Hand-over note: servo motor for machine axes

The customer makes electric motors and sells them with an amplifier to builders of small lathes, routers and packaging machines. Those builders need an AC servo motor with a position encoder, to drive a ball screw or a gearbox. Volume is 20,000 a year. It is a middle-priced product: cost matters, but a motor that comes back costs more.

Ratings: 1.8 kW from a 220 V amplifier, 6 N m at 3000 rpm and 18 N m peak. The amplifier gives 6 A continuously and 18 A at peak, and reads a 5 V, 2500-line optical encoder with index and commutation signals. The motor should turn evenly at crawling speed, because some axes finish surfaces. The axes lie level, so no brake.

It bolts to the standard 110 mm frame face: pilot 95 h7, 5 mm high, and four M8 bolts on a 130 mm circle, put in from the motor's side. The shaft is 19 h6 and stands 55 mm out of that face, with a 6 x 6 x 40 key 2.5 mm from its tip and an M6 thread in its end. It sees 600 N across at the middle of the key and 180 N along, and its bearings should last 10,000 hours at full speed under both.

Existing cables fit 28 mm flanged circular sockets, four pins for power and fifteen for signals, with holes 31 mm apart. Both must face up. Allow 245 mm behind the mounting face and 120 mm above the shaft's axis, capped but without plugs. One person lifts it into place, so 8.5 kg at most.

Expect coolant spray and chips (IP65), rooms of -20 to 40 °C, no forced air, and sometimes an oil-filled gearbox at the shaft.

Two limits on their side: core sheet must run on one 80-tonne press, and they can't find people who wind or insert coils by hand.

The designer's answer:

The shaft has to give 6 N m all day and 18 N m in bursts, from 6 A and 18 A. So I need 1.0 N m per ampere, and a voltage at 3000 rpm that stays under 220 V. There is no gearing; the rotor's shaft is the output.

**Torque without hand winding**

A distributed winding would run smoothly, but its coils are inserted and formed largely by hand. Its end turns would also stand some 25 mm out of the core, against 10 mm for coils on single teeth. That extra wire adds heat but no torque. I choose twelve teeth, each needle-wound with 28 turns, four coils in series to a phase.

Eight poles suit twelve teeth. With four poles, twice the flux would pass behind the slots, and the 4.7 mm of iron there would have to double, at the cost of a third of the slot's depth. A pole's magnets cover about 19 x 87 mm of gap. At 0.76 T, an estimate still to be tested, that is 1.26 mWb a pole. Iron behind the slots then carries 0.63 mWb / (4.7 x 90 mm) = 1.5 T, and the 7.5 mm teeth about the same.

At 1000 rpm a phase gives 4.44 x 66.7 Hz x 112 turns x 0.84 x 1.26 mWb = 35 V. That is 61 V between leads, or 182 V at 3000 rpm. Torque is 3 x 35 V / 104.7 rad/s = 1.0 N m per ampere. About 25 m of 1.18 mm wire has 0.40 ohm, so rated current loses 3 x 6² x 0.40 = 43 W in cold copper. I expect the winding to settle at 110 to 120 °C, to be tested. A core a third longer would run cooler, but would make the body 249 mm, where 245 is allowed.

Twelve teeth and eight poles cog every 15 degrees. I split the magnets into three rings, 5 degrees apart, so that the rings' pulls mostly cancel. Skewed magnets would do the same, but they are special shapes; mine are 24 plain arcs, bonded on and wound with glass tape. The running gap is 0.5 mm.

One progressive die makes both cores from 0.5 mm M400-50A sheet, and punches the rotor's sheets out of the stator's bore. It cuts about 1,500 mm of edge: 1,500 x 0.5 mm x 340 MPa = 255 kN, 26 tonnes of the press's 80. Half-sheared pegs join the sheets in the die. The rotor has nine of them, and the die turns its stack by one peg, 40 degrees, after each ring. Poles repeat every 45 degrees, so that leaves the 5 I want. The last sheet of each stack grips three pegs in radial slots and has no pegs of its own, which separates one core from the next.

**Holding a hot core in aluminium**

The housing is extruded 6063-T6, sawn and bored. Its 0.35 litres of metal weigh 0.9 kg. In cast iron they would weigh 2.5 kg and take the motor from 7.4 to 9.0 kg, over the limit. A casting could carry the socket's base in one piece, but an extrusion gives close ribs along its whole length, and there is no forced air to help. The profile is a tube with four ribbed blocks. Its corners stay free for the mounting bolts: a 13 mm M8 head on the 130 mm circle clears the tube by 65 - 6.5 - 54.5 = 4 mm.

The stator is shrunk in, 0.09 to 0.22 mm tight. Aluminium outgrows steel by 0.0011 mm a kelvin on 100 mm, so the loosest pair lets go near 100 °C. A pin would stop the turning, but not the rattle or the loss of contact. I add epoxy in two shallow grooves: 360 N at the bore over 6,300 mm² is 0.06 MPa at peak torque.

Flange, rear shield and encoder cover have thick rims beside thin webs. I pour them in gravity dies from A356, because pressure castings that thick tend to be porous just where I machine seats and seal grooves. The riser under the power socket is small and needs little machining beyond its threads, so it is pressure die-cast in A380.

**One bearing holds, one slides**

The bearings' middles stand 140 mm apart. With 600 N at the key's middle, 46.5 mm ahead of the front bearing's, that bearing takes 600 x 186.5 / 140 = 800 N and the rear one 200 N. A pull of 180 N adds to 70 N of preload. For the 6204, P = 0.56 x 800 + 1.85 x 250 = 910 N; at 12.8 kN rating that is about 15,000 hours. A slimmer 6004, rated at about 9.9 kN, would reach 7,000 to 8,000 and fail.

The 6204 sits between shoulders and circlips, so it locates the shaft both ways. If the rear 6203 were fixed too, a housing that grows more than the shaft would load both bearings. So it slides against a wave washer, and an O-ring in its seat resists creep. The seats are bare aluminium. Steel inserts would wear less, but I bond the front ring instead and accept that changing it means warming the flange.

The shaft is C45. At the front circlip's groove, 19 mm across, bending is 600 N x 39.5 mm / 673 mm³ = 35 MPa. The notch about triples that, to 105 MPa; C45 bears some 250 MPa in reversed bending.

**Encoder, sealing and wires**

I buy the encoder sealed and calibrated. It slips on a 9 mm taper and is clamped by an M4 screw, whose pull runs from hub to shaft and through no bearing. A spring plate stops its body turning and takes 0.5 mm of end offset; toleranced lengths hold the taper within 0.35 mm. The screw draws the hub 0.06 mm further, and a housing 80 K warmer outgrows the shaft by 161 mm x 0.000012 x 80 = 0.15 mm, so with the plate's feet straight on the shield the worst case would come to 0.56 mm, too much even before the front bearing's end play of up to 0.2 mm. The taper therefore stands 0.5 mm further to the rear than the plate's own height needs, and shims under the feet fill the gap. They are 0.5 mm thick as drawn, and picked between 0.1 and 0.9 mm, to the nearest 0.1 mm, for each motor's measured taper. That leaves 0.05 + 0.06 + 0.15 = 0.26 mm warm and, the other way at -20 °C with the shaft pushed in, 0.05 + 0.08 + 0.2 = 0.33 mm.

O-rings seal the three round joints. Flat gaskets, 2 mm thick in 1.6 mm seats, seal the sockets and the riser, so screws clamp metal on metal and carry the earth, provided those faces are masked from the paint, which the drawings don't yet ask for. The shaft seal's open side faces outward, against gearbox oil.

Power leads rise through a bush into the riser and make a slack turn there, so the socket can be lifted for soldering. The encoder's fifteen wires have a loop that lets the cover come off before the plug does.

**Assembly and service**

The wound, varnished stator drops into the housing at 180 °C from the front, against a shoulder. The rear shield follows. Then the rotor goes in from the front with the flange already on it, guided in a fixture against the magnets' pull; everything behind the flange passes the 58 mm bore. Riser, power socket, the spring plate's shims, encoder and cover come next, then key, label and dust caps. The encoder's tracks are set with direct current in the winding. In service, four screws free the cover and reach the encoder.

**Check against the brief**

- 6 N m at 3000 rpm, 18 N m peak, 220 V: not shown; heating, saturation of the iron at 18 A, and torque at full speed near the voltage limit, to be tested. The 1.0 N m per ampere rests on an estimated flux and leaves nothing for friction and iron loss; the 182 V leaves out inductance. Both must be worked out, and the core lengthened if torque falls short.
- Encoder signals: met by the bought unit. Its air should reach about 70 °C and it stands 100, to be tested. The spring plate's offset, at most 0.33 mm of the 0.5 it takes, is met by calculation and to be tested warm and cold.
- Even turning: to be tested.
- Frame face (95 h7 x 5 mm, 130 mm circle), key (6 x 6 x 40) and sockets (28 mm, holes 31 mm apart): met. The shaft stands out 55 mm, but is 20 mm thick over the 7 next to the mounting face; ask the buyer whether hubs clear that.
- Shaft loads: met. Bearing life: about 15,000 hours by fatigue; the grease's life in a warm motor is to be tested.
- Length 219 mm of 245, height 107 mm of 120 with the cap: met. Mass about 7.4 kg of 8.5: met by estimate.
- IP65: to be tested. The shaft seal has no dust lip; if dust passes, the flange must be made deeper, with room for a V-ring ahead of the seal and a face for it to run on.
- -20 to 40 °C: to be tested, above all the housing's thin places round the tightest core in the cold. If the core doesn't give, 0.0026 x 70 GPa = 180 MPa exceeds 6063-T6's minimum of 170, so narrower limits on the fit, with less at the tight end, must come first.
- Press: met. No hand winding: met, though liners, wedges and separators are still pushed in and the sockets soldered.
- Cost: not costed; to be quoted for 20,000 a year.

I know of some weak spots. There is no temperature sensor, so the amplifier's current limit alone protects a winding only 10 to 20 K below class B's 130 °C; the slots' PET must become class F film, or the amplifier gain a thermal limit. Wedges and separators have no lead-in. Nothing locates the sockets before their screws, and some socket screws stand close to a wall. The riser's gasket seats have no draft, which the die caster may dispute. Tapered strips, a locating rim, more metal at the screws and drafted seats must come before tooling.

design.py (build123d, millimetres) builds the pieces and their assembly, and ends with product, the parts list, where each made piece names the folder of its shop programs. Its other words: bodies: what moves as one, the first standing still; joins: how the copies of a body hold; joints: a tree, each at 0 in the pose drawn; cables: drawn only; order: each copy with the way it comes from, and how far; show: about six seconds of the product at work; stands: false if it is held, hung or bolted down; mounted: what a wall, door or bench holds; in_place: wound, tied or threaded where it sits; yearly: how many are made in a year; spec: the ratings, loads, sizes and flows of such a product; drives: what moves each axis; tolerances: datums, sizes and fits that matter, by piece. Part 1 of 2:

FILE: design.py
"""AC servo motor, 110 mm frame: 1.8 kW, 220 V, 6 N m at 3000 rpm, with a 2500-line optical encoder."""

import functools
import math

from build123d import *


# Pieces are built about Z, which runs along the shaft to the rear, with Y up. Stations (_AT) count from the mounting face.

# Shop allowances
STOCK = 1.2  # on machined faces of gravity die castings
CAST_R = 1.6  # in their inside corners
DRAFT = 1.2  # degrees, outside
CORE_TAPER = 0.05  # a side for each mm of depth, inside
BREAK = 0.5  # lead-in chamfers
GLUE_PLAY = 0.02  # in the bonded bearing seat
RING_TIGHT = 0.006  # the middle of k5, on both journals
PITCH = {3: 0.5, 4: 0.7, 5: 0.8, 6: 1}
CLEARANCE = {3: 3.4, 4: 4.5, 5: 5.5}
SUNK_HEAD = 2.24  # diameters, ISO 10642
DRILL_POINT = 140

# Front flange: standard face of the 110 mm frame, pilot 95 h7 and four M8 bolts on 130
FLANGE, FLANGE_T, FLANGE_CORNER = 111.2, 12, 8
AXIS_HEIGHT = FLANGE / 2
PILOT_D, PILOT_H, PILOT_INSIDE = 95, 5, 86
BOLT_CIRCLE, BOLT_HOLE = 130, 9
DISH_H, NOSE_D, NOSE_H = 1.5, 58, 4.5  # the dish's floor and the seal's boss, ahead of the mounting face
TIE_CIRCLE, TIE_ANGLE = 112, 59.5  # the screws that tie flange and shield to the housing
TIE_M, TIE_L, TIE_SINK_D, TIE_SINK = 5, 20, 10, 5.5
SEAL_D, SEAL_W, SEAL_AT, SEAL_RIBS = 40, 7, -3, 6
FLANGE_WEB, FLANGE_LIP_D, FLANGE_LIP_T = 3.5, 34, 2
FLANGE_BOSS_D, FLANGE_BOSS_END, FLANGE_RIB_END = 56, 26.7, 13
RIBS, RIB_T = 8, 3  # inside flange and shield
SPIGOT_L, SPIGOT_WALL, SPIGOT_PLAY = 7, 4.2, 0.05
CORD, CORD_GROOVE_W, CORD_GROOVE_DEEP, CORD_GROOVE_FROM = 1.5, 2.1, 1.15, 1.5  # O-rings

# Housing
HOUSING, HOUSING_L, HOUSING_BLOCK, HOUSING_CORNER_R = 110, 144, 71, 54.5
HOUSING_AT = FLANGE_T
SIDE_GROOVES = [(12.8, 2.4, 2.5), (16.7, 1.8, 3.5), (20.5, 2.4, 5), (25.4, 4, 7), (31.3, 4.2, 10.5)]  # from the middle, wide, deep
TOP_GROOVES = (22.2, 26.3, 30.4)
CHEEK_GROOVES = (43.2, 47.2, 51.2)
GROOVE_W, GROOVE_DEEP, CHEEK_DEEP, RIB_EDGE = 2.2, 2.5, 2, 0.5
RAW_BORE, FRONT_BORE, REAR_BORE = 97, 101, 98
BOND_W, BOND_DEEP, BOND_RAMP, BOND_PLACES = 10, 0.15, 3, (0.25, 0.75)  # grooves along the stator's seat keep its epoxy from being wiped off
TIE_THREAD = 15
LEAD_HOLE, LEAD_AT = 10, 142
EARTH_AT, EARTH_M = 128.5, 4
LABEL_W, LABEL_L, LABEL_T, LABEL_AT = 30, 42, 0.2, 57

# Rear shield
SHIELD_AT, SHIELD_T, SHIELD_BLOCK, SHIELD_CORNER_R, SHIELD_EDGE = HOUSING_AT + HOUSING_L, 12, 72.4, 55.8, 1.5
SHIELD_WEB, SHIELD_BOSS_D, SHIELD_BOSS_END, SHIELD_HOLE = 7.5, 49, -9, 16
CREEP_AT, CREEP_DEEP = -3, 1.25  # the groove of the O-ring that keeps the sliding bearing from creeping in its warm seat
COVER_BORE, COLLAR_L, COLLAR_INSIDE = 73, 5.5, 66  # the spigot for the cover

# Encoder cover
COVER_AT, COVER_L, COVER_D, COVER_WALL = SHIELD_AT + SHIELD_T, 51, 76, 3
COVER_FOOT_D, COVER_FOOT_T, COVER_RIB_D, COVER_RIB_END = 86, 8, 82.5, 42.5
COVER_GROOVES, COVER_GROOVE_W = (39, 30, 21, 12, -12, -21, -30, -39, -57, -66, -75), 3  # degrees above the horizontal
COVER_FIN_X, COVER_FIN_T, COVER_FIN_TOP = 25, 2.7, 40
COVER_SCREW_X, COVER_SCREW_Y, COVER_EAR_D, COVER_M, COVER_SCREW_L, COVER_THREAD = 38, 26, 9.6, 4, 16, 9.2
PAD_TOP, PAD_END, PAD_THREAD = 54.5, 44, 7.5

# Riser, sockets and caps: flanged 28 mm circular connectors, holes 31 apart
POWER_AT, SIGNAL_AT = 133, 191.5
RISER, RISER_H, RISER_CORNER, RISER_EDGE, RISER_DRAFT = 41, 24.5, 2, 0.6, 0.8
WELL, WELL_CORNER, WELL_DRAFT = 31, 5, 2
RISER_M, RISER_SCREW_L, RISER_SCREW_X = 4, 10, 9.3  # two countersunk screws inside the gasket hold the riser
FOOT_R, FOOT_T, FOOT_FLARE = 5.5, 4, 35  # the feet that they bear on
RISER_THREAD, RISER_CORE_D = 6.5, 3.6  # the corners are cored from below, up to the socket's threads
GASKET_W, GASKET_T, GASKET_SEAT_W, GASKET_SEAT = 2.7, 2, 3, 1.6  # sunk inside the screws, which clamp and earth bare metal on metal
LOCK_WASHER = (3.1, 6.2, 0.8)  # DIN 127 B under the sockets' screws: bore, outside, thickness
SOCKET, SOCKET_T, SOCKET_CORNER, SOCKET_HOLES, SOCKET_M = 39, 3, 3.5, 31, 3
SOCKET_SCREW_L = 10
SOCKET_H, SOCKET_NECK_D, SOCKET_NECK_H, SOCKET_THREAD_D = 23.5, 32, 13.1, 33
SOCKET_MOUTH, INSERT_D, INSERT_TOP, INSERT_BACK, PIN_TOP, PIN_BACK = 28, 23, 10.5, -2.5, 20.5, -6.5
POWER_PIN, SIGNAL_PIN = 2.4, 1.2
POWER_PIN_R = 6.5
POWER_PINS = [(-POWER_PIN_R, 0), (0, POWER_PIN_R), (POWER_PIN_R, 0), (0, -POWER_PIN_R)]  # earth, U, V, W
SIGNAL_PINS = [(4 * (2 - column), 4.5 * (k - (count - 1) / 2)) for column, count in enumerate((2, 4, 3, 4, 2)) for k in range(count)]
CAP_D, CAP_RIM_D, CAP_RIM_T, CAP_DEEP, CAP_T, CAP_PIP = 35.4, 38, 2.2, 12, 1.3, 3
CAP_RIBS, CAP_RIB_W, CAP_RIB_H, CAP_RIB_L, CAP_RIB_ANGLE = 4, 2, 0.7, 7, 60
CAP_LUGS, CAP_LUG_ARC, CAP_CATCH = 3, 20, 0.4  # ramped both ways, they spring in behind the coupling thread
POWER_Y = HOUSING / 2 + RISER_H

# Shaft: 19 h6 with a DIN 6885 key and an M6 end thread
SHAFT_D, SHAFT_OUT, SHAFT_TIP_R, SHOULDER_AT = 19, 55, 1, -PILOT_H - 2
END_M, END_THREAD, END_SINK = 6, 22, 7
KEY_W, KEY_L, KEY_FROM_TIP, KEYWAY_DEEP, KEY_JACK_M, KEY_JACK_FROM_END, KEY_ANGLE = 6, 40, 2.5, 3.5, 3, 8.5, 163
KEY_TIGHT = 0.02  # keyway P9
KEY_AT = -SHAFT_OUT + KEY_FROM_TIP + KEY_L / 2
FRONT_BEARING, FRONT_BEARING_AT = (20, 47, 14), 7  # 6204, sealed, clearance C3: bore, outside, width
REAR_BEARING, REAR_BEARING_AT = (17, 40, 12), 148  # 6203, sealed, clearance C3
RACE_PLAY = 0.02
BORE_CLIP = dict(groove=49.5, slot=1.85, t=1.75, lug=6.4, band=4.4, hole=2.5, gap=7.3)  # DIN 472 47
SHAFT_CLIP = dict(groove=19, slot=1.3, t=1.2, lug=4, band=2.6, hole=2, gap=3.6)  # DIN 471 20
WAVE_OD, WAVE_ID, WAVE_T, WAVE_H = 39.6, 33.2, 0.5, 1.9  # about 3 high when free, 70 N as fitted
SHIM_ID, SHIM_OD, SHIM_T = 28, 39.7, 0.5  # DIN 988 28 x 40, whose outside is d12
CORE_SEAT_D, CORE_TIGHT, STOP_D, STOP_L, REAR_STEP_D, TAIL_D, TAIL_END = 26, 0.03, 30, 11, 22, 14, 170.5
TAPER_D, TAPER, TAPER_AT, TAPER_L, TAIL_M, TAIL_THREAD = 9, 0.1, 173.5, 13, 4, 10  # the encoder's 9 mm taper, 1 in 10

# Cores: the die interlocks each lamination with the next by half-sheared pegs, and pierces the last one, which ends the stack
CORE_AT, SHEET, SHEETS = 35, 0.5, 180
CORE_L = SHEET * SHEETS
CORE_END = CORE_AT + CORE_L
LOCK_D, LOCK_H = 2, 0.3
GRIPS, GRIP_L, GRIP_TIGHT, GRIP_BAND, LOCK_FREE_D = 3, 3, 0.08, "H10", 2.4  # an end lamination's slots, and its holes for the other pegs
GRIP_W = LOCK_D - GRIP_TIGHT

# Stator: twelve needle-wound tooth coils of 28 turns, four in series to a phase
STATOR_D, STATOR_BORE, STATOR_LOCKS = 100, 58, 6
# It is shrunk in 0.09 to 0.22 tight, and bonded: aluminium gains 0.0011 a kelvin on it, so the loosest fit grips up to 100 C and leaves the rest to the epoxy
STATOR_OVER, STATOR_BAND, STATOR_SEAT_BAND = 0.09, [0, 0.1], [-0.035, 0]  # the seat is M7
TEETH, TOOTH_W, SLOT_TOP, SLOT_FLOOR, SLOT_MOUTH, SLOT_CORNER = 12, 7.5, 30.8, 45.3, 3, 0.8
HALF_PITCH = 180 / TEETH
PEGS, PEG_CIRCLE, PEG_HOLE, PEG_L = 3, 94, 2.5, 3
INSULATOR_D, INSULATOR_T, SADDLE_H, SADDLE_R = 97, 1.5, 5, 2.5
FENCE_INSIDE, FENCE_H, CHEEK_INSIDE, CHEEK_H = 46.1, 12, 29.3, 9.5  # radii and heights of the coil's two walls
LINER_T, WEDGE_W, WEDGE_T, SEPARATOR_T, SEPARATOR_L = 0.5, 7.4, 0.5, 0.5, 110
LINER_L = CORE_L + 2 * (SADDLE_H - SADDLE_R)
COIL_FROM, COIL_ROW = 31.8, 1.28  # a row is as wide as the wire over its enamel
COIL_TURNS = (2, 2, 2, 3, 3, 3, 3, 4, 4, 2)  # row by row from the tooth's tip; they leave the needle a lane as wide as the slot's mouth

# Rotor: eight poles in three rings. The die turns the stack by one of its nine interlocks after each ring, which skews the poles 5 degrees against cogging
POLES, ROTOR_D, NIB_W, NIB_H, ROTOR_LOCKS, ROTOR_LOCK_CIRCLE = 8, 50, 2.4, 1, 9, 36
RINGS, RING_TURN = 3, -360 / ROTOR_LOCKS
MAGNET_L, MAGNET_T, MAGNET_ARC, BAND_T = 29, 3.2, 39, 0.3  # a magnet is two laminations shorter than its ring
BALANCE_D, BALANCE_T = 56, 6

# Encoder: the sealed and calibrated 48 mm unit that is sold for servo motors, with its spring plate
ENCODER_D, ENCODER_AT, ENCODER_L, ENCODER_LAND_W, ENCODER_LAND_H = 48, 174.3, 21.2, 10, 1
HUB_D, HUB_L, HUB_BORE_L, HUB_COLLAR_AT, HUB_COLLAR_D, HUB_COLLAR_T, HUB_PLAY, HUB_SCREW_WAY = 15, 17, 14, 8, 18, 3, 0.05, 9
WAYS, WAY_PITCH, HEADER_Y, HEADER_SUNK, HEADER, PLUG = 15, 1.25, 14.5, 2, (20.5, 3.7, 4.7), (19.2, 2.6, 7)  # the plug stands free, for a pinch
HEADER_AT = ENCODER_AT + ENCODER_L - HEADER_SUNK
BLADE, BLADE_H, TERMINAL = 0.3, 3.8, (0.8, 1.4)  # the header's pins and the plug's terminals
PLATE_T, PLATE_OD, PLATE_ID, PLATE_WING_W, PLATE_LEG_X, PLATE_BEND_R, PLATE_REACH = 0.3, 42, 28, 18, 22, 1.8, 32.5
PLATE_SHIM = (3.1, 5.9, 0.5)  # DIN 988 3 x 6 under the plate's feet: bore, outside, thickness
PLATE_STEP = ENCODER_AT - PLATE_SHIM[2] - COVER_AT
PLATE_M, PLATE_BODY_Y, PLATE_FOOT_X, PLATE_SLOT = 3, 17.5, 29, 4

# Wiring
WIRE_D, LEAD_D, SIGNAL_D = 1.18, 2, 0.8
LEAD_TURNS, LEAD_BEND = (9.2, 11.4, 13.6), 8.5  # radii of the slack in the riser
PHASE_RADII, LINK_AT, STAR_AT, STAR_ANGLE, STAR_D, STAR_L, STAR_WALL = (38.5, 41, 36), 140.5, 144, 312, 5, 10, 0.5
STAR_SPLICE_L, STAR_PLAY = 8, 0.1  # varnish fills the play in the splice's sleeve
LUG_T, LUG_REACH, LUG_BARREL, LUG_TILT, LUG_TURN, STAR_WASHER_T = 0.8, 6, 3.6, 20, -80, 0.8

MOTOR = Plane((0, 0, AXIS_HEIGHT), x_dir=(-1, 0, 0), z_dir=(0, 1, 0)).location
TIES = [(TIE_CIRCLE / 2 * math.cos(a), TIE_CIRCLE / 2 * math.sin(a)) for a in (math.radians(TIE_ANGLE + 90 * k) for k in range(4))]
COVER_SCREWS = [(sx * COVER_SCREW_X, sy * COVER_SCREW_Y) for sx, sy in ((1, 1), (-1, 1), (-1, -1), (1, -1))]
SOCKET_SCREWS = [(sx * SOCKET_HOLES / 2, sy * SOCKET_HOLES / 2) for sx, sy in ((1, 1), (-1, 1), (-1, -1), (1, -1))]
RISER_SCREWS = [(RISER_SCREW_X, 0), (-RISER_SCREW_X, 0)]
PLATE_FEET = [(PLATE_FOOT_X, 0), (-PLATE_FOOT_X, 0)]
PLATE_HOLES = [(0, PLATE_BODY_Y), (0, -PLATE_BODY_Y)]


# ---------------------------------------------------------------- sketches and features that several pieces share


def tan(degrees):
    return math.tan(math.radians(degrees))


def polar(radius, degrees):
    return radius * math.cos(math.radians(degrees)), radius * math.sin(math.radians(degrees))


def polygon(*corners):
    """A face through corners (x, y), or (x, y, radius) where the corner is rounded."""
    with BuildSketch() as sketch:
        with BuildLine():
            Polyline(*[corner[:2] for corner in corners], close=True)
        make_face()
        for corner in corners:
            if len(corner) > 2:
                fillet(sketch.vertices().sort_by_distance((*corner[:2], 0))[0], corner[2])
    face = sketch.face()
    return face if face.normal_at().Z > 0 else -face


def half_section(*corners):
    """The half section of a round piece: corners (r, z), or (r, z, radius)."""
    return Plane.XZ * polygon(*corners)


def outside(contour, way):
    """What a turning tool takes off round a contour that starts at the free end, which lies toward way."""
    (r0, z0), (r1, z1) = contour[0][:2], contour[-1][:2]
    return half_section((r0, z0 + 2 * way), *contour, (r1, z0 + 2 * way))


def inside(contour):
    """What a boring bar takes out within a contour."""
    return half_section((0, contour[0][1]), *contour, (0, contour[-1][1]))


def band(r0, r1, z0, z1):
    return half_section((r0, z0), (r1, z0), (r1, z1), (r0, z1))


def spigot(bore, face, length, way):
    """The contour of a spigot for that bore, from its lead-in to the joint face."""
    r, end = (bore - SPIGOT_PLAY) / 2, face + way * length
    return [(r - BREAK, end), (r, end - way * 2 * BREAK), (r, face), (FLANGE * 0.7, face)]


def cord_groove(bore, face, way):
    """The O-ring's groove in a spigot: radius of its floor, from, to."""
    ends = sorted(face + way * (CORD_GROOVE_FROM + w) for w in (0, CORD_GROOVE_W))
    return bore / 2 - CORD_GROOVE_DEEP, *ends


def drill_depth(m, thread):
    return thread + 4 * PITCH[m]


def tapped_hole(m, thread):
    """A blind tapped hole from z = 0 down, with its run-out and the drill's point."""
    core, deep = (m - PITCH[m]) / 2, drill_depth(m, thread)
    with BuildPart() as hole:
        revolve(half_section((0, 0), (m / 2, 0), (m / 2, -thread), (core, -thread), (core, -deep), (0, -deep - core / tan(DRILL_POINT / 2))), Axis.Z)
    return hole.part


def ribs(r0, r1, root, tip):
    """A drafted radial rib between a bearing boss and the rim, blended into the web whose face lies at root."""
    foot, sunk = RIB_T / 2 + CORE_TAPER * abs(tip - root), root - math.copysign(1, tip - root)
    half = [(foot + 2 * CAST_R, sunk), (foot + 2 * CAST_R, root), (foot, root, CAST_R), (RIB_T / 2, tip, 1)]
    with BuildPart() as web:
        extrude(Plane.YZ.offset(r0) * polygon(*half, *[(-y, *rest) for y, *rest in half[::-1]]), r1 - r0, dir=(1, 0, 0))
    return web.part


def well(more=0.0):
    """The way for the leads under a socket: an octagon, which leaves metal for a screw in each corner."""
    with BuildSketch() as sketch:
        RegularPolygon(WELL / 2 + more, 8, major_radius=False, rotation=22.5)
        fillet(sketch.vertices(), WELL_CORNER + more)
    return sketch.face()


def lamination(outline, locks):
    """With pegs above and pits below at its interlocks."""
    with BuildPart() as sheet:
        extrude(outline, SHEET)
        with BuildSketch(), Locations(*locks):
            Circle(LOCK_D / 2)
        extrude(amount=LOCK_H, mode=Mode.SUBTRACT)
        with BuildSketch(Plane.XY.offset(SHEET)), Locations(*locks):
            Circle(LOCK_D / 2)
        extrude(amount=LOCK_H)
    return sheet.part


def end_openings(locks):
    """An end lamination's slots, evenly spaced, as (place, angle), and the places of its holes."""
    grips = locks[::len(locks) // GRIPS]
    return [((x, y), math.degrees(math.atan2(y, x))) for x, y in grips], [place for place in locks if place not in grips]


def end_lamination(outline, locks):
    """The last of a stack. Its radial slots grip their pegs by the flanks, which centres and clocks it; the other pegs stand free in its holes."""
    slots, holes = end_openings(locks)
    with BuildPart() as sheet:
        extrude(outline, SHEET)
        with BuildSketch():
            with Locations(*[Location(place, angle) for place, angle in slots]):
                SlotOverall(GRIP_L, GRIP_W)
            with Locations(*holes):
                Circle(LOCK_FREE_D / 2)
        extrude(amount=SHEET, mode=Mode.SUBTRACT)
    return sheet.part


def upright(y, station):
    """The plane of a socket's seat, with its normal up and its Y toward the shaft's tip."""
    return Plane((0, y, station), x_dir=(1, 0, 0), z_dir=(0, 1, 0))


# ---------------------------------------------------------------- front flange

PILOT = [(PILOT_D / 2 - BREAK, -PILOT_H), (PILOT_D / 2, BREAK - PILOT_H), (PILOT_D / 2, 0), (FLANGE * 0.7, 0)]
SEAL_SEAT = [(SEAL_D / 2 + 0.45, -NOSE_H), (SEAL_D / 2, 1.2 - NOSE_H), (SEAL_D / 2, SEAL_AT + SEAL_W), (FLANGE_LIP_D / 2, SEAL_AT + SEAL_W)]
FLANGE_SPIGOT = spigot(FRONT_BORE, FLANGE_T, SPIGOT_L, 1)
FLANGE_CORD = cord_groove(FRONT_BORE, FLANGE_T, 1)
FRONT_SEAT_R, FRONT_LIP_AT = (FRONT_BEARING[1] + GLUE_PLAY) / 2, SEAL_AT + SEAL_W + FLANGE_LIP_T
FRONT_SEAT = [
    (FRONT_SEAT_R + BREAK, FLANGE_BOSS_END), (FRONT_SEAT_R, FLANGE_BOSS_END - BREAK), (FRONT_SEAT_R, FRONT_BEARING_AT),
    (FRONT_SEAT_R - 3, FRONT_BEARING_AT), (FRONT_SEAT_R - 3, FRONT_LIP_AT), (FLANGE_LIP_D / 2, FRONT_LIP_AT), (FLANGE_LIP_D / 2, SEAL_AT + SEAL_W - STOCK),
]
BORE_CLIP_AT = FRONT_BEARING_AT + FRONT_BEARING[2]
BORE_CLIP_GROOVE = BORE_CLIP["groove"] / 2, BORE_CLIP_AT, BORE_CLIP_AT + BORE_CLIP["slot"]


@functools.cache
def flange_casting():
    front, back, rim_end = -STOCK, FLANGE_T + STOCK, FLANGE_T + SPIGOT_L
    rim, boss, seat, lip = FRONT_BORE / 2, FLANGE_BOSS_D / 2, FRONT_SEAT_R - STOCK, FLANGE_LIP_D / 2 - STOCK
    with BuildPart() as casting:
        with BuildSketch(Plane.XY.offset(back)):
            RectangleRounded(FLANGE, FLANGE, FLANGE_CORNER)
        extrude(amount=front - back, taper=DRAFT)
        chamfer(casting.edges().group_by(Axis.Z)[0], STOCK + BREAK)
        Cylinder(PILOT_D / 2 - 0.5, 4 * FLANGE_T, mode=Mode.SUBTRACT)
        revolve(half_section(
            (PILOT_D / 2 + STOCK + 0.2, front), (PILOT_D / 2 + STOCK, -PILOT_H), (PILOT_INSIDE / 2, -PILOT_H, 0.8), (PILOT_INSIDE / 2 - 0.8, -DISH_H, CAST_R),
            (NOSE_D / 2 + 0.9, -DISH_H, CAST_R), (NOSE_D / 2, -NOSE_H, 0.8), (SEAL_D / 2 - STOCK, -NOSE_H),
            (SEAL_D / 2 - STOCK - 0.4, SEAL_AT + SEAL_W - STOCK), (lip - 0.2, SEAL_AT + SEAL_W - STOCK), (lip, FRONT_BEARING_AT + STOCK),
            (seat - 0.7, FRONT_BEARING_AT + STOCK, CAST_R), (seat, FLANGE_BOSS_END), (boss, FLANGE_BOSS_END, 0.8), (boss + 0.9, FLANGE_WEB, CAST_R),
            (rim - SPIGOT_WALL - 0.7, FLANGE_WEB, CAST_R), (rim - SPIGOT_WALL, rim_end, 0.8), (rim + STOCK, rim_end), (rim + STOCK + 0.3, back),
        ), Axis.Z)
        with PolarLocations(0, RIBS):
            add(ribs(boss - 1, rim - SPIGOT_WALL + 1, FLANGE_WEB, FLANGE_RIB_END))
    return casting.part


def make_front_flange():
    with BuildPart() as flange:
        add(flange_casting())
        revolve(outside(PILOT, -1), Axis.Z, mode=Mode.SUBTRACT)
        revolve(outside(FLANGE_SPIGOT, 1), Axis.Z, mode=Mode.SUBTRACT)
        revolve(band(FLANGE_CORD[0], FRONT_BORE, *FLANGE_CORD[1:]), Axis.Z, mode=Mode.SUBTRACT)
        revolve(inside(SEAL_SEAT), Axis.Z, mode=Mode.SUBTRACT)
        revolve(inside(FRONT_SEAT), Axis.Z, mode=Mode.SUBTRACT)
        revolve(band(0, *BORE_CLIP_GROOVE), Axis.Z, mode=Mode.SUBTRACT)
        with Locations(Plane.YX):
            with PolarLocations(BOLT_CIRCLE / 2, 4, 45):
                Hole(BOLT_HOLE / 2)
            with Locations(*[(y, x) for x, y in TIES]):
                CounterBoreHole(CLEARANCE[TIE_M] / 2, TIE_SINK_D / 2, TIE_SINK)
    return flange.part


# ---------------------------------------------------------------- housing, from its front face

HOUSING_BORE = [
    (FRONT_BORE / 2 + BREAK, 0), (FRONT_BORE / 2, 2 * BREAK), (FRONT_BORE / 2, CORE_AT - HOUSING_AT - 3), (STATOR_D / 2, CORE_AT - HOUSING_AT - 1),
    (STATOR_D / 2, CORE_END - HOUSING_AT), (REAR_BORE / 2, CORE_END - HOUSING_AT), (REAR_BORE / 2, HOUSING_L),
]
BOND_GROOVES = [
    [(STATOR_D / 2 + deep, CORE_AT - HOUSING_AT + place * CORE_L + z) for deep, z in ((0, -BOND_W / 2 - BOND_RAMP), (BOND_DEEP, -BOND_W / 2), (BOND_DEEP, BOND_W / 2), (0, BOND_W / 2 + BOND_RAMP))]
    for place in BOND_PLACES
]
HOUSING_REAR_LEAD = [(REAR_BORE / 2 + BREAK, HOUSING_L), (REAR_BORE / 2, HOUSING_L - 2 * BREAK)]


@functools.cache
def housing_section():
    """The extruded profile: four ribbed blocks round a tube, with the corners left free for the mounting bolts."""
    edge, cheek = HOUSING / 2, HOUSING_BLOCK / 2
    with BuildSketch() as section:
        Circle(HOUSING_CORNER_R)
        Rectangle(HOUSING, HOUSING_BLOCK)
        Rectangle(HOUSING_BLOCK, HOUSING)
        for side in (1, -1):
            for up in (1, -1):
                for y, wide, deep in SIDE_GROOVES:
                    over_tie = any(side * tx > cheek and abs(ty - up * y) < TIE_M for tx, ty in TIES)
                    with Locations((side * edge, up * y)):
                        RectangleRounded(2 * (GROOVE_DEEP if over_tie else deep), wide, 0.8, mode=Mode.SUBTRACT)
                with Locations(*[(side * x, up * edge) for x in TOP_GROOVES]):
                    RectangleRounded(GROOVE_W, 2 * GROOVE_DEEP, 1, mode=Mode.SUBTRACT)
                with Locations(*[(side * cheek, up * y) for y in CHEEK_GROOVES]):
                    RectangleRounded(2 * CHEEK_DEEP, GROOVE_W, 1, mode=Mode.SUBTRACT)
        fillet(section.vertices().filter_by(lambda v: any(abs(abs(c) - e) < 1e-4 for c in (v.X, v.Y) for e in (edge, cheek))), RIB_EDGE)
        Circle(RAW_BORE / 2, mode=Mode.SUBTRACT)
    return section.face()


def make_housing():
    with BuildPart() as housing:
        extrude(housing_section(), HOUSING_L)
        for contour in (HOUSING_BORE, *BOND_GROOVES, HOUSING_REAR_LEAD):
            revolve(inside(contour), Axis.Z, mode=Mode.SUBTRACT)
        with Locations(*[Pos(x, y, 0) * Rot(180, 0, 0) for x, y in TIES], *[Pos(x, y, HOUSING_L) for x, y in TIES]):
            add(tapped_hole(TIE_M, TIE_THREAD), mode=Mode.SUBTRACT)
        with BuildSketch(upright(HOUSING / 2, POWER_AT - HOUSING_AT)):  # inside the riser's gasket and behind the core
            with Locations(*RISER_SCREWS):
                Circle(RISER_M / 2)
            with Locations((0, POWER_AT - LEAD_AT)):
                Circle(LEAD_HOLE / 2)
            with Locations((0, POWER_AT - EARTH_AT)):
                Circle(EARTH_M / 2)
        extrude(amount=-HOUSING / 4, mode=Mode.SUBTRACT)
    return housing.part


def make_rating_label():
    with BuildPart() as label:
        with BuildSketch():
            RectangleRounded(LABEL_W, LABEL_L, 1)
        extrude(amount=LABEL_T)
    return label.part


# ---------------------------------------------------------------- rear shield, from the face that meets the housing

SHIELD_SPIGOT = spigot(REAR_BORE, 0, SPIGOT_L, -1)
SHIELD_CORD = cord_groove(REAR_BORE, 0, -1)
COLLAR = spigot(COVER_BORE, SHIELD_T, COLLAR_L, 1)
COLLAR_CORD = cord_groove(COVER_BORE, SHIELD_T - BREAK, 1)
WAVE_AT = REAR_BEARING_AT + REAR_BEARING[2]
REAR_SEAT_R, REAR_FLOOR = REAR_BEARING[1] / 2, WAVE_AT + WAVE_H + SHIM_T - SHIELD_AT
REAR_SEAT = [
    (REAR_SEAT_R + BREAK, SHIELD_BOSS_END), (REAR_SEAT_R, SHIELD_BOSS_END + BREAK), (REAR_SEAT_R, REAR_FLOOR),
    (SHIELD_HOLE / 2, REAR_FLOOR), (SHIELD_HOLE / 2, SHIELD_T + STOCK),
]
CREEP_GROOVE = REAR_SEAT_R + CREEP_DEEP, CREEP_AT, CREEP_AT + CORD_GROOVE_W
ENCODER_DISH = [(COLLAR_INSIDE / 2, SHIELD_T + COLLAR_L), (COLLAR_INSIDE / 2, SHIELD_T), (SHIELD_HOLE / 2, SHIELD_T)]


@functools.cache
def shield_casting():
    front, back, collar_end = -STOCK, SHIELD_T + STOCK, SHIELD_T + COLLAR_L
    rim, boss, seat, hole = REAR_BORE / 2, SHIELD_BOSS_D / 2, REAR_SEAT_R - STOCK, SHIELD_HOLE / 2 - STOCK
    with BuildPart() as casting:
        with BuildSketch(Plane.XY.offset(front)) as plate:
            Circle(SHIELD_CORNER_R)
            Rectangle(FLANGE, SHIELD_BLOCK)
            Rectangle(SHIELD_BLOCK, FLANGE)
            Rectangle(FLANGE, FLANGE, mode=Mode.INTERSECT)
            fillet(plate.vertices(), SHIELD_EDGE)
        extrude(amount=back - front, taper=DRAFT)
        Cylinder(rim - 1, 4 * SHIELD_T, mode=Mode.SUBTRACT)
        revolve(half_section(
            (rim + STOCK + 0.3, front), (rim + STOCK, -SPIGOT_L), (rim - SPIGOT_WALL, -SPIGOT_L, 0.8), (rim - SPIGOT_WALL - 0.8, SHIELD_WEB, CAST_R),
            (boss + 0.8, SHIELD_WEB, CAST_R), (boss, SHIELD_BOSS_END, 0.8), (seat, SHIELD_BOSS_END), (seat - 0.6, REAR_FLOOR - STOCK, CAST_R),
            (hole, REAR_FLOOR - STOCK), (hole - 0.4, back), (COLLAR_INSIDE / 2 - STOCK - 0.3, back, CAST_R), (COLLAR_INSIDE / 2 - STOCK, collar_end),
            (COVER_BORE / 2 + STOCK, collar_end), (COVER_BORE / 2 + STOCK + 0.3, back), (rim + STOCK + 0.3, back),
        ), Axis.Z)
        with PolarLocations(0, RIBS, 180 / RIBS):
            add(ribs(boss - 1, rim - SPIGOT_WALL + 1, SHIELD_WEB, 0))
        with Locations(*[(x, y, SHIELD_WEB - 1) for x, y in PLATE_FEET]):  # bosses for the spring plate's screws
            Cone(4, 4.4, 5)
        with Locations(*[(x, y, SHIELD_T) for x, y in COVER_SCREWS]):  # bosses keep the threads for the cover blind
            Cone(3.2, 4, SHIELD_T + 3, align=(Align.CENTER, Align.CENTER, Align.MAX))
    return casting.part


def make_rear_shield():
    with BuildPart() as shield:
        add(shield_casting())
        revolve(outside(SHIELD_SPIGOT, -1), Axis.Z, mode=Mode.SUBTRACT)
        revolve(outside(COLLAR, 1), Axis.Z, mode=Mode.SUBTRACT)
        revolve(band(SHIELD_CORD[0], REAR_BORE, *SHIELD_CORD[1:]), Axis.Z, mode=Mode.SUBTRACT)
        revolve(band(COLLAR_CORD[0], COVER_BORE, *COLLAR_CORD[1:]), Axis.Z, mode=Mode.SUBTRACT)
        revolve(inside(REAR_SEAT), Axis.Z, mode=Mode.SUBTRACT)
        revolve(band(0, *CREEP_GROOVE), Axis.Z, mode=Mode.SUBTRACT)
        revolve(inside(ENCODER_DISH), Axis.Z, mode=Mode.SUBTRACT)
        with Locations((0, 0, SHIELD_T)):
            with Locations(*TIES):
                CounterBoreHole(CLEARANCE[TIE_M] / 2, TIE_SINK_D / 2, TIE_SINK, SHIELD_T)
            with Locations(*COVER_SCREWS):
                add(tapped_hole(COVER_M, COVER_THREAD), mode=Mode.SUBTRACT)
            with Locations(*PLATE_FEET):
                Hole(PLATE_M / 2, SHIELD_T)
    return shield.part


# ---------------------------------------------------------------- encoder cover, from the face that meets the shield

COVER_SEAT = [(COVER_BORE / 2 + BREAK, 0), (COVER_BORE / 2, 2 * BREAK), (COVER_BORE / 2, COLLAR_L + BREAK), (COVER_BORE / 2 - STOCK - BREAK, COLLAR_L + 2 * BREAK + STOCK)]
PAD = upright(PAD_TOP, SIGNAL_AT - COVER_AT)


def cover_room():
    """The cover's hollow, which the core forms."""
    r, end = COVER_D / 2 - COVER_WALL, COVER_L - COVER_WALL
    with BuildPart() as room:
        revolve(half_section((0, -STOCK), (COVER_BORE / 2 - STOCK, -STOCK), (r - 0.7, end, 2), (0, end)), Axis.Z)
    return room.part


def cover_well():
    """The way from the socket's pad down into the hollow, which the slide forms."""
    deep = PAD_TOP - COVER_D / 3
    with BuildPart() as way:
        extrude(PAD.offset(STOCK) * well(), -deep, taper=1.8)
    return way.part


@functools.cache
def cover_casting():
    lean, r, rib = tan(DRAFT), COVER_D / 2, COVER_RIB_D / 2
    ribs_l, pad_l, fin_l = COVER_RIB_END - COVER_FOOT_T, PAD_END + STOCK, COVER_RIB_END + STOCK
    with BuildPart() as casting:
        revolve(half_section((0, COVER_FOOT_T), (rib + lean * ribs_l, COVER_FOOT_T), (rib, COVER_RIB_END, 0.8), (0, COVER_RIB_END)), Axis.Z)
        groove = polygon((-COVER_GROOVE_W / 2 + 0.3, COVER_FOOT_T), (COVER_GROOVE_W / 2 - 0.3, COVER_FOOT_T), (COVER_GROOVE_W / 2 + 0.3, COVER_L), (-COVER_GROOVE_W / 2 - 0.3, COVER_L))
        for angle in (*COVER_GROOVES, *[180 - a for a in COVER_GROOVES]):
            extrude(Rot(0, 0, angle) * (Plane.YZ.offset(r - 1) * groove), 10, mode=Mode.SUBTRACT)
        revolve(half_section((0, 0), (r + lean * COVER_L, 0), (r, COVER_L, 1.5), (0, COVER_L)), Axis.Z)
        with BuildSketch(Plane.XY.offset(-STOCK)) as foot:
            Circle(COVER_FOOT_D / 2)
            for x, y in COVER_SCREWS:
                SlotCenterPoint((0.9 * x, 0.9 * y), (x, y), COVER_EAR_D)
            fillet(foot.vertices().filter_by(lambda v: abs(math.hypot(v.X, v.Y) - COVER_FOOT_D / 2) < 0.01 and abs(v.Y) > 1), 1.5)
        extrude(amount=COVER_FOOT_T + STOCK, taper=2)
        half, wide = RISER / 2 - 0.3, RISER / 2 - 0.3 + tan(RISER_DRAFT) * pad_l
        extrude(Plane.XZ.offset(-r / 2) * polygon((-wide, -STOCK), (wide, -STOCK), (half, PAD_END, RISER_CORNER), (-half, PAD_END, RISER_CORNER)), PAD_TOP + STOCK - r / 2, dir=(0, 1, 0))
        with BuildSketch(Plane.XY.offset(-STOCK)):
            with GridLocations(2 * COVER_FIN_X, 0, 2, 1), Locations((0, COVER_FIN_TOP - 7)):
                RectangleRounded(COVER_FIN_T + 2 * tan(RISER_DRAFT) * fin_l, 15, 1.6)
        extrude(amount=fin_l, taper=RISER_DRAFT)
        add(cover_room(), mode=Mode.SUBTRACT)
        add(cover_well(), mode=Mode.SUBTRACT)
    return casting.part


def make_encoder_cover():
    with BuildPart() as cover:
        add(cover_casting())
        split(bisect_by=Plane.XY, keep=Keep.TOP)
        split(bisect_by=PAD, keep=Keep.BOTTOM)
        revolve(inside(COVER_SEAT), Axis.Z, mode=Mode.SUBTRACT)
        extrude(PAD * well(GASKET_SEAT_W), -GASKET_SEAT, mode=Mode.SUBTRACT)
        with Locations(*[(x, y, COVER_FOOT_T) for x, y in COVER_SCREWS]):
            Hole(CLEARANCE[COVER_M] / 2, COVER_FOOT_T)
        with Locations(PAD), Locations(*SOCKET_SCREWS):
            add(tapped_hole(SOCKET_M, PAD_THREAD), mode=Mode.SUBTRACT)
    return cover.part


# ---------------------------------------------------------------- riser, gaskets, sockets and caps, standing on z = 0


def riser_foot():
    """Round its screw, and flaring into the wall on +X."""
    tip, wall = RISER_SCREW_X - FOOT_R / math.sin(math.radians(FOOT_FLARE)), WELL / 2 + GASKET_SEAT_W / 2
    half = (wall - tip) * tan(FOOT_FLARE)
    return polygon((tip, 0, FOOT_R), (wall, -half), (wall, half))


@functools.cache
def riser_casting():
    with BuildPart() as casting:
        with BuildSketch():
            RectangleRounded(RISER, RISER, RISER_CORNER)
        extrude(amount=RISER_H, taper=RISER_DRAFT)
        fillet(casting.edges().group_by(Axis.Z)[-1], RISER_EDGE)
        extrude(Plane.XY.offset(RISER_H) * well(), -RISER_H, taper=WELL_DRAFT, mode=Mode.SUBTRACT)
        extrude(Plane.XY.offset(RISER_H) * well(GASKET_SEAT_W), -GASKET_SEAT, mode=Mode.SUBTRACT)
        for turn in (0, 180):
            extrude(Pos(0, 0, GASKET_SEAT) * Rot(0, 0, turn) * riser_foot(), FOOT_T - GASKET_SEAT, taper=6)
        extrude(well(GASKET_SEAT_W), GASKET_SEAT, mode=Mode.SUBTRACT)
        with Locations(*RISER_SCREWS):  # pads bear on the housing, clear of the gasket
            Cone(FOOT_R - 1, FOOT_R - 0.8, GASKET_SEAT, align=(Align.CENTER, Align.CENTER, Align.MIN))
            with Locations((0, 0, FOOT_T)):
                CounterSinkHole(CLEARANCE[RISER_M] / 2, SUNK_HEAD * RISER_M / 2, counter_sink_angle=90)
        with BuildSketch(Plane.XY.offset(RISER_H - RISER_THREAD)), Locations(*SOCKET_SCREWS):
            Circle(RISER_CORE_D / 2)
        extrude(amount=RISER_THREAD - RISER_H, taper=-WELL_DRAFT, mode=Mode.SUBTRACT)
    return casting.part


def make_riser():
    with BuildPart() as riser:
        add(riser_casting())
        with Locations(*SOCKET_SCREWS):
            Hole(SOCKET_M / 2)
    return riser.part


def make_gasket():
    with BuildPart() as gasket:
        with BuildSketch():
            add(well(GASKET_W))
            add(well(), mode=Mode.SUBTRACT)
        extrude(amount=GASKET_T)
    return gasket.part


def make_socket_shell():
    neck, thread, mouth, bore = SOCKET_NECK_D / 2, SOCKET_THREAD_D / 2, SOCKET_MOUTH / 2, INSERT_D / 2
    with BuildPart() as shell:
        with BuildSketch():
            RectangleRounded(SOCKET, SOCKET, SOCKET_CORNER)
            Circle(bore, mode=Mode.SUBTRACT)
            with Locations(*SOCKET_SCREWS):
                Circle(CLEARANCE[SOCKET_M] / 2, mode=Mode.SUBTRACT)
        extrude(amount=SOCKET_T)
        chamfer(shell.faces().sort_by(Axis.Z)[-1].outer_wire().edges(), BREAK)
        revolve(half_section(
            (bore, INSERT_BACK), (bore + 1.2, INSERT_BACK), (bore + 1.2, 1), (neck, 1), (neck, SOCKET_NECK_H), (thread, SOCKET_NECK_H),
            (thread, SOCKET_H - 0.8), (thread - 0.8, SOCKET_H), (mouth, SOCKET_H), (mouth, INSERT_TOP), (bore, INSERT_TOP),
        ), Axis.Z)
        with Locations(Rot(0, 0, 180 - 35) * Pos(mouth, 0, (SOCKET_H + INSERT_TOP) / 2)):  # the plug's key
            Box(2.4, 2.4, SOCKET_H - INSERT_TOP)
    return shell.part


def socket_insert(pins, d):
    with BuildPart() as insert:
        with BuildSketch(Plane.XY.offset(INSERT_BACK)):
            Circle(INSERT_D / 2)
            with Locations(*pins):
                Circle(d / 2, mode=Mode.SUBTRACT)
        extrude(amount=INSERT_TOP - INSERT_BACK)
    return insert.part


def make_power_insert():
    return socket_insert(POWER_PINS, POWER_PIN)


def make_signal_insert():
    return socket_insert(SIGNAL_PINS, SIGNAL_PIN)


def contact(d):
    """A pin with its solder cup."""
    with BuildPart() as pin:
        revolve(half_section((0, PIN_BACK), (0.7 * d, PIN_BACK), (0.7 * d, INSERT_BACK), (d / 2, INSERT_BACK), (d / 2, PIN_TOP - d / 2), (d / 4, PIN_TOP), (0, PIN_TOP)), Axis.Z)
    return pin.part


def make_power_contact():
    return contact(POWER_PIN)


def make_signal_contact():
    return contact(SIGNAL_PIN)


def make_dust_cap():
    bore, skirt, rim, ledge = SOCKET_THREAD_D / 2, CAP_D / 2, CAP_RIM_D / 2, SOCKET_NECK_H - SOCKET_H
    lug = half_section((bore + BREAK, ledge + BREAK), (bore - CAP_CATCH, ledge - CAP_CATCH), (bore + 0.3, -CAP_DEEP), (bore + BREAK, -CAP_DEEP))
    with BuildPart() as cap:
        revolve(half_section(
            (0, 0), (bore + 0.05, 0, 0.5), (bore + 0.2, -CAP_DEEP), (skirt, -CAP_DEEP), (skirt + 0.2, CAP_T - CAP_RIM_T, 0.4),
            (rim - 0.1, CAP_T - CAP_RIM_T), (rim, CAP_T), (1.5, CAP_T), (0.9, CAP_T + CAP_PIP), (0, CAP_T + CAP_PIP),
        ), Axis.Z)
        for k in range(CAP_LUGS):
            revolve(Rot(0, 0, 360 / CAP_LUGS * k) * lug, Axis.Z, CAP_LUG_ARC)
        with BuildSketch(Plane.XY.offset(CAP_T - CAP_RIM_T)), PolarLocations(skirt, CAP_RIBS, CAP_RIB_ANGLE):
            RectangleRounded(2 * CAP_RIB_H, CAP_RIB_W, 0.4)
        extrude(amount=-CAP_RIB_L, taper=1.5)
    return cap.part


# ---------------------------------------------------------------- shaft and rotor

STOP_AT, STOP_R = CORE_END, (STOP_D + CORE_TIGHT) / 2  # the core seats on this collar, which carries the rear balance ring
SHAFT_END = TAPER_AT + TAPER_L
SHAFT_CLIP_GROOVE = SHAFT_CLIP["groove"] / 2, FRONT_BEARING_AT - SHAFT_CLIP["slot"], FRONT_BEARING_AT


def shaft_front(stock=0.0):
    """The shaft's contour from the tip to the rotor's stop, with stock on the faces that are ground."""
    end, journal, seat = SHAFT_D / 2 + stock, (FRONT_BEARING[0] + RING_TIGHT) / 2 + stock, (CORE_SEAT_D + CORE_TIGHT) / 2
    return [
        (end - SHAFT_TIP_R - 1, -SHAFT_OUT), (end, -SHAFT_OUT, SHAFT_TIP_R), (end, SHOULDER_AT - 0.8), (journal, SHOULDER_AT), (journal, BORE_CLIP_AT),
        (seat - BREAK, BORE_CLIP_AT), (seat, BORE_CLIP_AT + 3 * BREAK), (seat, STOP_AT), (STOP_R, STOP_AT),
    ]


def shaft_rear(stock=0.0):
    """The same from the encoder's taper."""
    taper, journal, step = TAPER_D / 2 + stock, (REAR_BEARING[0] + RING_TIGHT) / 2 + stock, REAR_STEP_D / 2
    tip = taper - TAPER * TAPER_L / 2
    return [
        (tip - 0.3, SHAFT_END), (tip + 0.3 * TAPER / 2, SHAFT_END - 0.3), (taper, TAPER_AT), (taper, TAIL_END), (TAIL_D / 2 - BREAK, TAIL_END), (TAIL_D / 2, TAIL_END - BREAK),
        (TAIL_D / 2, WAVE_AT + 1), (journal - BREAK, WAVE_AT + 1), (journal, WAVE_AT), (journal, REAR_BEARING_AT), (step - BREAK, REAR_BEARING_AT),
        (step, REAR_BEARING_AT - BREAK), (step, STOP_AT + STOP_L, 1), (STOP_R - BREAK, STOP_AT + STOP_L), (STOP_R, STOP_AT + STOP_L - 3 * BREAK), (STOP_R, STOP_AT),
    ]


def make_shaft():
    with BuildPart() as shaft:
        revolve(half_section((0, -SHAFT_OUT), *shaft_front()[1:-1], *shaft_rear()[::-1], (0, SHAFT_END)), Axis.Z)
        revolve(band(SHAFT_CLIP_GROOVE[0], STOP_D, *SHAFT_CLIP_GROOVE[1:]), Axis.Z, mode=Mode.SUBTRACT)
        with Locations(Pos(0, 0, -SHAFT_OUT) * Rot(180, 0, 0)):
            add(tapped_hole(END_M, END_THREAD), mode=Mode.SUBTRACT)
            CounterSinkHole(1, END_SINK / 2, END_SINK, 60)
        with Locations((0, 0, SHAFT_END)):
            add(tapped_hole(TAIL_M, TAIL_THREAD), mode=Mode.SUBTRACT)
            CounterSinkHole(1, TAIL_M / 2 + BREAK, TAIL_M, 60)
        with BuildSketch(Plane((SHAFT_D / 2 - KEYWAY_DEEP, 0, KEY_AT), x_dir=(0, 0, 1), z_dir=(1, 0, 0))):
            SlotOverall(KEY_L, KEY_W - KEY_TIGHT)
        extrude(amount=KEY_W, mode=Mode.SUBTRACT)
    return shaft.part


def make_key():
    with BuildPart() as key:
        with BuildSketch():
            SlotOverall(KEY_L, KEY_W)
        extrude(amount=KEY_W)
        chamfer(key.edges().filter_by(Plane.XY), 0.4)
        with Locations((KEY_JACK_FROM_END - KEY_L / 2, 0, KEY_W)):  # a screw in here jacks the key out
            CounterSinkHole(KEY_JACK_M / 2, KEY_JACK_M / 2 + BREAK, counter_sink_angle=90)
    return key.part


ROTOR_LOCK_PLACES = [polar(ROTOR_LOCK_CIRCLE / 2, 360 / ROTOR_LOCKS * k) for k in range(ROTOR_LOCKS)]

def rotor_outline():
    with BuildSketch() as outline:
        Circle(ROTOR_D / 2)
        with PolarLocations(ROTOR_D / 2, POLES, 180 / POLES):  # nibs space the magnets
            RectangleRounded(2 * NIB_H, NIB_W, 0.3)
        Circle(CORE_SEAT_D / 2, mode=Mode.SUBTRACT)
    return outline.face()


def make_rotor_lamination():
    return lamination(rotor_outline(), ROTOR_LOCK_PLACES)


def make_rotor_end_lamination():
    return end_lamination(rotor_outline(), ROTOR_LOCK_PLACES)


def make_magnet():
    spare = (CORE_L / RINGS - MAGNET_L) / 2
    with BuildPart() as magnet:
        revolve(Rot(0, 0, -MAGNET_ARC / 2) * band(ROTOR_D / 2, ROTOR_D / 2 + MAGNET_T, spare, spare + MAGNET_L), Axis.Z, MAGNET_ARC)
    return magnet.part


def make_rotor_band():
    with BuildPart() as sleeve:
        revolve(band(ROTOR_D / 2 + MAGNET_T, ROTOR_D / 2 + MAGNET_T + BAND_T, 0, CORE_L), Axis.Z)
    return sleeve.part


def balance_ring(bore):
    with BuildPart() as ring:
        revolve(band(bore / 2, BALANCE_D / 2, 0, BALANCE_T), Axis.Z)
        chamfer(ring.edges().filter_by(GeomType.CIRCLE), BREAK)
    return ring.part


def make_balance_ring():
    return balance_ring(CORE_SEAT_D)


def make_rear_balance_ring():
    return balance_ring(STOP_D)


# ---------------------------------------------------------------- stator


def slot_half_width(radius, inset=0.0):
    """Between teeth with parallel flanks."""
    return radius * tan(HALF_PITCH) - (TOOTH_W / 2 + inset) / math.cos(math.radians(HALF_PITCH))


def slot_corners():
    """A slot along +X, with its mouth open to the bore."""
    half = [(STATOR_BORE / 2 - 1, SLOT_MOUTH / 2), (SLOT_TOP, SLOT_MOUTH / 2), (SLOT_TOP, slot_half_width(SLOT_TOP), SLOT_CORNER), (SLOT_FLOOR, slot_half_width(SLOT_FLOOR), SLOT_CORNER)]
    return [(x, -y, *rest) for x, y, *rest in half] + half[::-1]


STATOR_LOCK_PLACES = [polar(PEG_CIRCLE / 2, 360 / STATOR_LOCKS * (k + 0.5)) for k in range(STATOR_LOCKS)]  # behind every second tooth, where the flux parts


def stator_outline():
    with BuildSketch() as outline:
        Circle((STATOR_D + STATOR_OVER) / 2)
        Circle(STATOR_BORE / 2, mode=Mode.SUBTRACT)
        with PolarLocations(0, TEETH, HALF_PITCH):
            add(polygon(*slot_corners()), mode=Mode.SUBTRACT)
        with PolarLocations(PEG_CIRCLE / 2, PEGS):
            Circle(PEG_HOLE / 2, mode=Mode.SUBTRACT)
    return outline.face()


def make_stator_lamination():
    return lamination(stator_outline(), STATOR_LOCK_PLACES)


def make_stator_end_lamination():
    return end_lamination(stator_outline(), STATOR_LOCK_PLACES)


def make_end_insulator():
    half, lean = TOOTH_W / 2, 0.15
    with BuildPart() as insulator:
        revolve(half_section((CHEEK_INSIDE, 0), (SLOT_TOP - 0.1, 0), (SLOT_TOP - 0.1 - lean, CHEEK_H), (CHEEK_INSIDE + lean, CHEEK_H)), Axis.Z)
        mouth = polygon((-SLOT_MOUTH / 2, 0), (SLOT_MOUTH / 2, 0), (SLOT_MOUTH / 2 + 1, CHEEK_H), (-SLOT_MOUTH / 2 - 1, CHEEK_H))
        for k in range(TEETH):
            extrude(Rot(0, 0, (2 * k + 1) * HALF_PITCH) * (Plane.YZ.offset(CHEEK_INSIDE - 1) * mouth), 4, mode=Mode.SUBTRACT)
        with BuildSketch():
            Circle(INSULATOR_D / 2)
            Circle(SLOT_TOP - 0.5, mode=Mode.SUBTRACT)
            with PolarLocations(0, TEETH, HALF_PITCH):
                add(polygon(*slot_corners()), mode=Mode.SUBTRACT)
        extrude(amount=INSULATOR_T)
        revolve(half_section((FENCE_INSIDE, 0), (FENCE_INSIDE + INSULATOR_T + 2 * lean, 0), (FENCE_INSIDE + INSULATOR_T + lean / 2, FENCE_H), (FENCE_INSIDE + 1.5 * lean, FENCE_H)), Axis.Z)
        saddle = polygon((-half, 0), (half, 0), (half, SADDLE_H, SADDLE_R), (-half, SADDLE_H, SADDLE_R))
        hollow = polygon((INSULATOR_T - half, 0), (half - INSULATOR_T, 0), (half - INSULATOR_T - 0.1, SADDLE_H - INSULATOR_T, 1), (INSULATOR_T + 0.1 - half, SADDLE_H - INSULATOR_T, 1))
        for k in range(TEETH):
            turn = Rot(0, 0, 2 * k * HALF_PITCH)
            extrude(turn * (Plane.YZ.offset(SLOT_TOP - 1) * saddle), FENCE_INSIDE + 1.6 - SLOT_TOP)
            extrude(turn * (Plane.YZ.offset(SLOT_TOP + 0.5) * hollow), SLOT_FLOOR - SLOT_TOP - 0.5, mode=Mode.SUBTRACT)
        with PolarLocations(PEG_CIRCLE / 2, PEGS):
            Cone(PEG_HOLE / 2 - 0.2, PEG_HOLE / 2 - 0.1, PEG_L, align=(Align.CENTER, Align.CENTER, Align.MAX))
    return insulator.part


def liner_fold(inset=0.0):
    """One half of the liner's section, that far inside the slot: the floor's corner, the tooth tip's corner, and the end of the lip."""
    floor, top = SLOT_FLOOR - inset, SLOT_TOP + inset
    return [(x - SLOT_FLOOR, slot_half_width(x, inset), SLOT_CORNER - inset) for x in (floor, top)] + [(top - SLOT_FLOOR, SLOT_MOUTH / 2)]


def make_slot_liner():
    """From the middle of the slot's floor, with its legs toward -X. Its lips line the tooth tips up to the mouth, and the wedge laps them."""
    half = [*liner_fold(), *liner_fold(LINER_T)[::-1]]
    with BuildPart() as liner:
        extrude(polygon(*half, *[(x, -y, *rest) for x, y, *rest in half[::-1]]), LINER_L)
    return liner.part


def strip(length, width, thick):
    with BuildPart() as piece:
        with BuildSketch():
            RectangleRounded(length, width, 1)
        extrude(amount=thick)
    return piece.part


def make_slot_wedge():
    return strip(LINER_L, WEDGE_W, WEDGE_T)


WEDGE_FROM = SLOT_TOP + LINER_T
SEPARATOR_W = SLOT_FLOOR - LINER_T - WEDGE_FROM - WEDGE_T


def make_phase_separator():
    return strip(SEPARATOR_L, SEPARATOR_W, SEPARATOR_T)


def make_coil():
    """Wound round the tooth that lies along +X, from the core's front face."""
    core = TOOTH_W / 2 + LINER_T
    with BuildPart() as coil:
        with BuildLine(Plane.YZ.offset(COIL_FROM)) as turn:
            corners = [(core, CORE_L + SADDLE_H), (-core, CORE_L + SADDLE_H), (-core, -SADDLE_H), (core, -SADDLE_H)]
            FilletPolyline((core, CORE_L / 2), *corners, (core, CORE_L / 2 - 1), radius=SADDLE_R)
            Line((core, CORE_L / 2 - 1), (core, CORE_L / 2))
        with BuildSketch(Plane.XY.offset(CORE_L / 2)):
            for row, turns in enumerate(COIL_TURNS):
                radius, crown = COIL_FROM + (row + 0.5) * COIL_ROW, core + (turns - 0.5) * COIL_ROW
                with Locations((radius, core)):
                    Rectangle(COIL_ROW, crown - core, align=(Align.CENTER, Align.MIN))
                with Locations((radius, crown)):
                    Circle(COIL_ROW / 2)
        sweep(path=turn.wire())
    return coil.part


def make_star_splice():
    with BuildPart() as splice:
        revolve(band(0, STAR_D / 2 - STAR_WALL, 0, STAR_SPLICE_L), Axis.Z)
    return splice.part


def make_star_sleeve():
    with BuildPart() as sleeve:
        revolve(half_section((0, 0), (STAR_D / 2, 0), (STAR_D / 2, STAR_L, 1.5), (0, STAR_L)), Axis.Z)
        revolve(band(0, (STAR_D + STAR_PLAY) / 2 - STAR_WALL, 0, STAR_SPLICE_L), Axis.Z, mode=Mode.SUBTRACT)
    return sleeve.part


def make_lead_bush():
    r = LEAD_HOLE / 2
    with BuildPart() as bush:
        revolve(half_section((r - 1, -7.6), (r - 0.2, -7.6), (r + 0.4, -6.4), (r, -6.4), (r, 0), (r + 1.2, 0), (r + 1.2, 1.2), (r - 1, 1.2, 0.8)), Axis.Z)
        with Locations((0, 0, -1)), PolarLocations(r, 4):  # slits let the barb through the hole
            Box(r, 1.2, LEAD_HOLE, align=(Align.CENTER, Align.CENTER, Align.MAX), mode=Mode.SUBTRACT)
    return bush.part


EARTH_LUG = Pos(0, POWER_AT - EARTH_AT, STAR_WASHER_T) * Rot(0, 0, LUG_TURN)  # from the middle of the riser's seat
LUG_BEND = Pos(EARTH_M, 0, 0) * Rot(0, -LUG_TILT, 0)


def make_earth_lug():
    """Its barrel is bent up, over the bush's collar."""
    with BuildPart() as lug:
        with BuildSketch():
            Circle(EARTH_M)
            Rectangle(EARTH_M, LUG_BARREL, align=(Align.MIN, Align.CENTER))
            Circle(EARTH_M / 2 + 0.15, mode=Mode.SUBTRACT)
        extrude(amount=LUG_T)
        with Locations(LUG_BEND):
            Box(LUG_REACH / 2, LUG_BARREL, LUG_T, align=(Align.MIN, Align.CENTER, Align.MIN))
            with Locations((LUG_REACH - 2.2, 0, LUG_BARREL / 2)):
                Cylinder(LUG_BARREL / 2 - 0.05, 4.4, rotation=(0, 90, 0))
    return lug.part


# ---------------------------------------------------------------- encoder: its bearings, optics, board and jacking thread are not drawn

HUB_FROM = TAPER_AT - ENCODER_AT
HUB_MOUTH = TAPER_D / 2  # the standard 9 mm taper, 1 in 10: the hub slips on until the cones meet, and its centre screw clamps it


def hub_contour(play=0.0):
    """From the encoder's front face."""
    r, collar, low, high = HUB_D / 2 + play, HUB_COLLAR_D / 2 + play, HUB_COLLAR_AT - HUB_COLLAR_T / 2 - play, HUB_COLLAR_AT + HUB_COLLAR_T / 2 + play
    return [(r, HUB_FROM), (r, low), (collar, low), (collar, high), (r, high), (r, HUB_FROM + HUB_L + play)]


def make_encoder_hub():
    end, way = HUB_FROM + HUB_BORE_L, CLEARANCE[TAIL_M] / 2
    taper = [(HUB_MOUTH - TAPER * HUB_BORE_L / 2, end), (HUB_MOUTH - 0.3 * TAPER / 2, HUB_FROM + 0.3), (HUB_MOUTH + 0.3, HUB_FROM)]
    with BuildPart() as hub:
        revolve(half_section(*hub_contour(), (way, HUB_FROM + HUB_L), (way, end), *taper), Axis.Z)
    return hub.part


WAY_PLACES = [(((WAYS - 1) / 2 - k) * WAY_PITCH, 0) for k in range(WAYS)]


def make_header_pin():
    with BuildPart() as pin:
        Box(BLADE, BLADE, BLADE_H, align=(Align.CENTER, Align.CENTER, Align.MIN))
    return pin.part


def make_plug_terminal():
    with BuildPart() as terminal:
        Box(*TERMINAL, PLUG[2], align=(Align.CENTER, Align.CENTER, Align.MIN))
        Box(BLADE, BLADE, BLADE_H, align=(Align.CENTER, Align.CENTER, Align.MIN), mode=Mode.SUBTRACT)
    return terminal.part
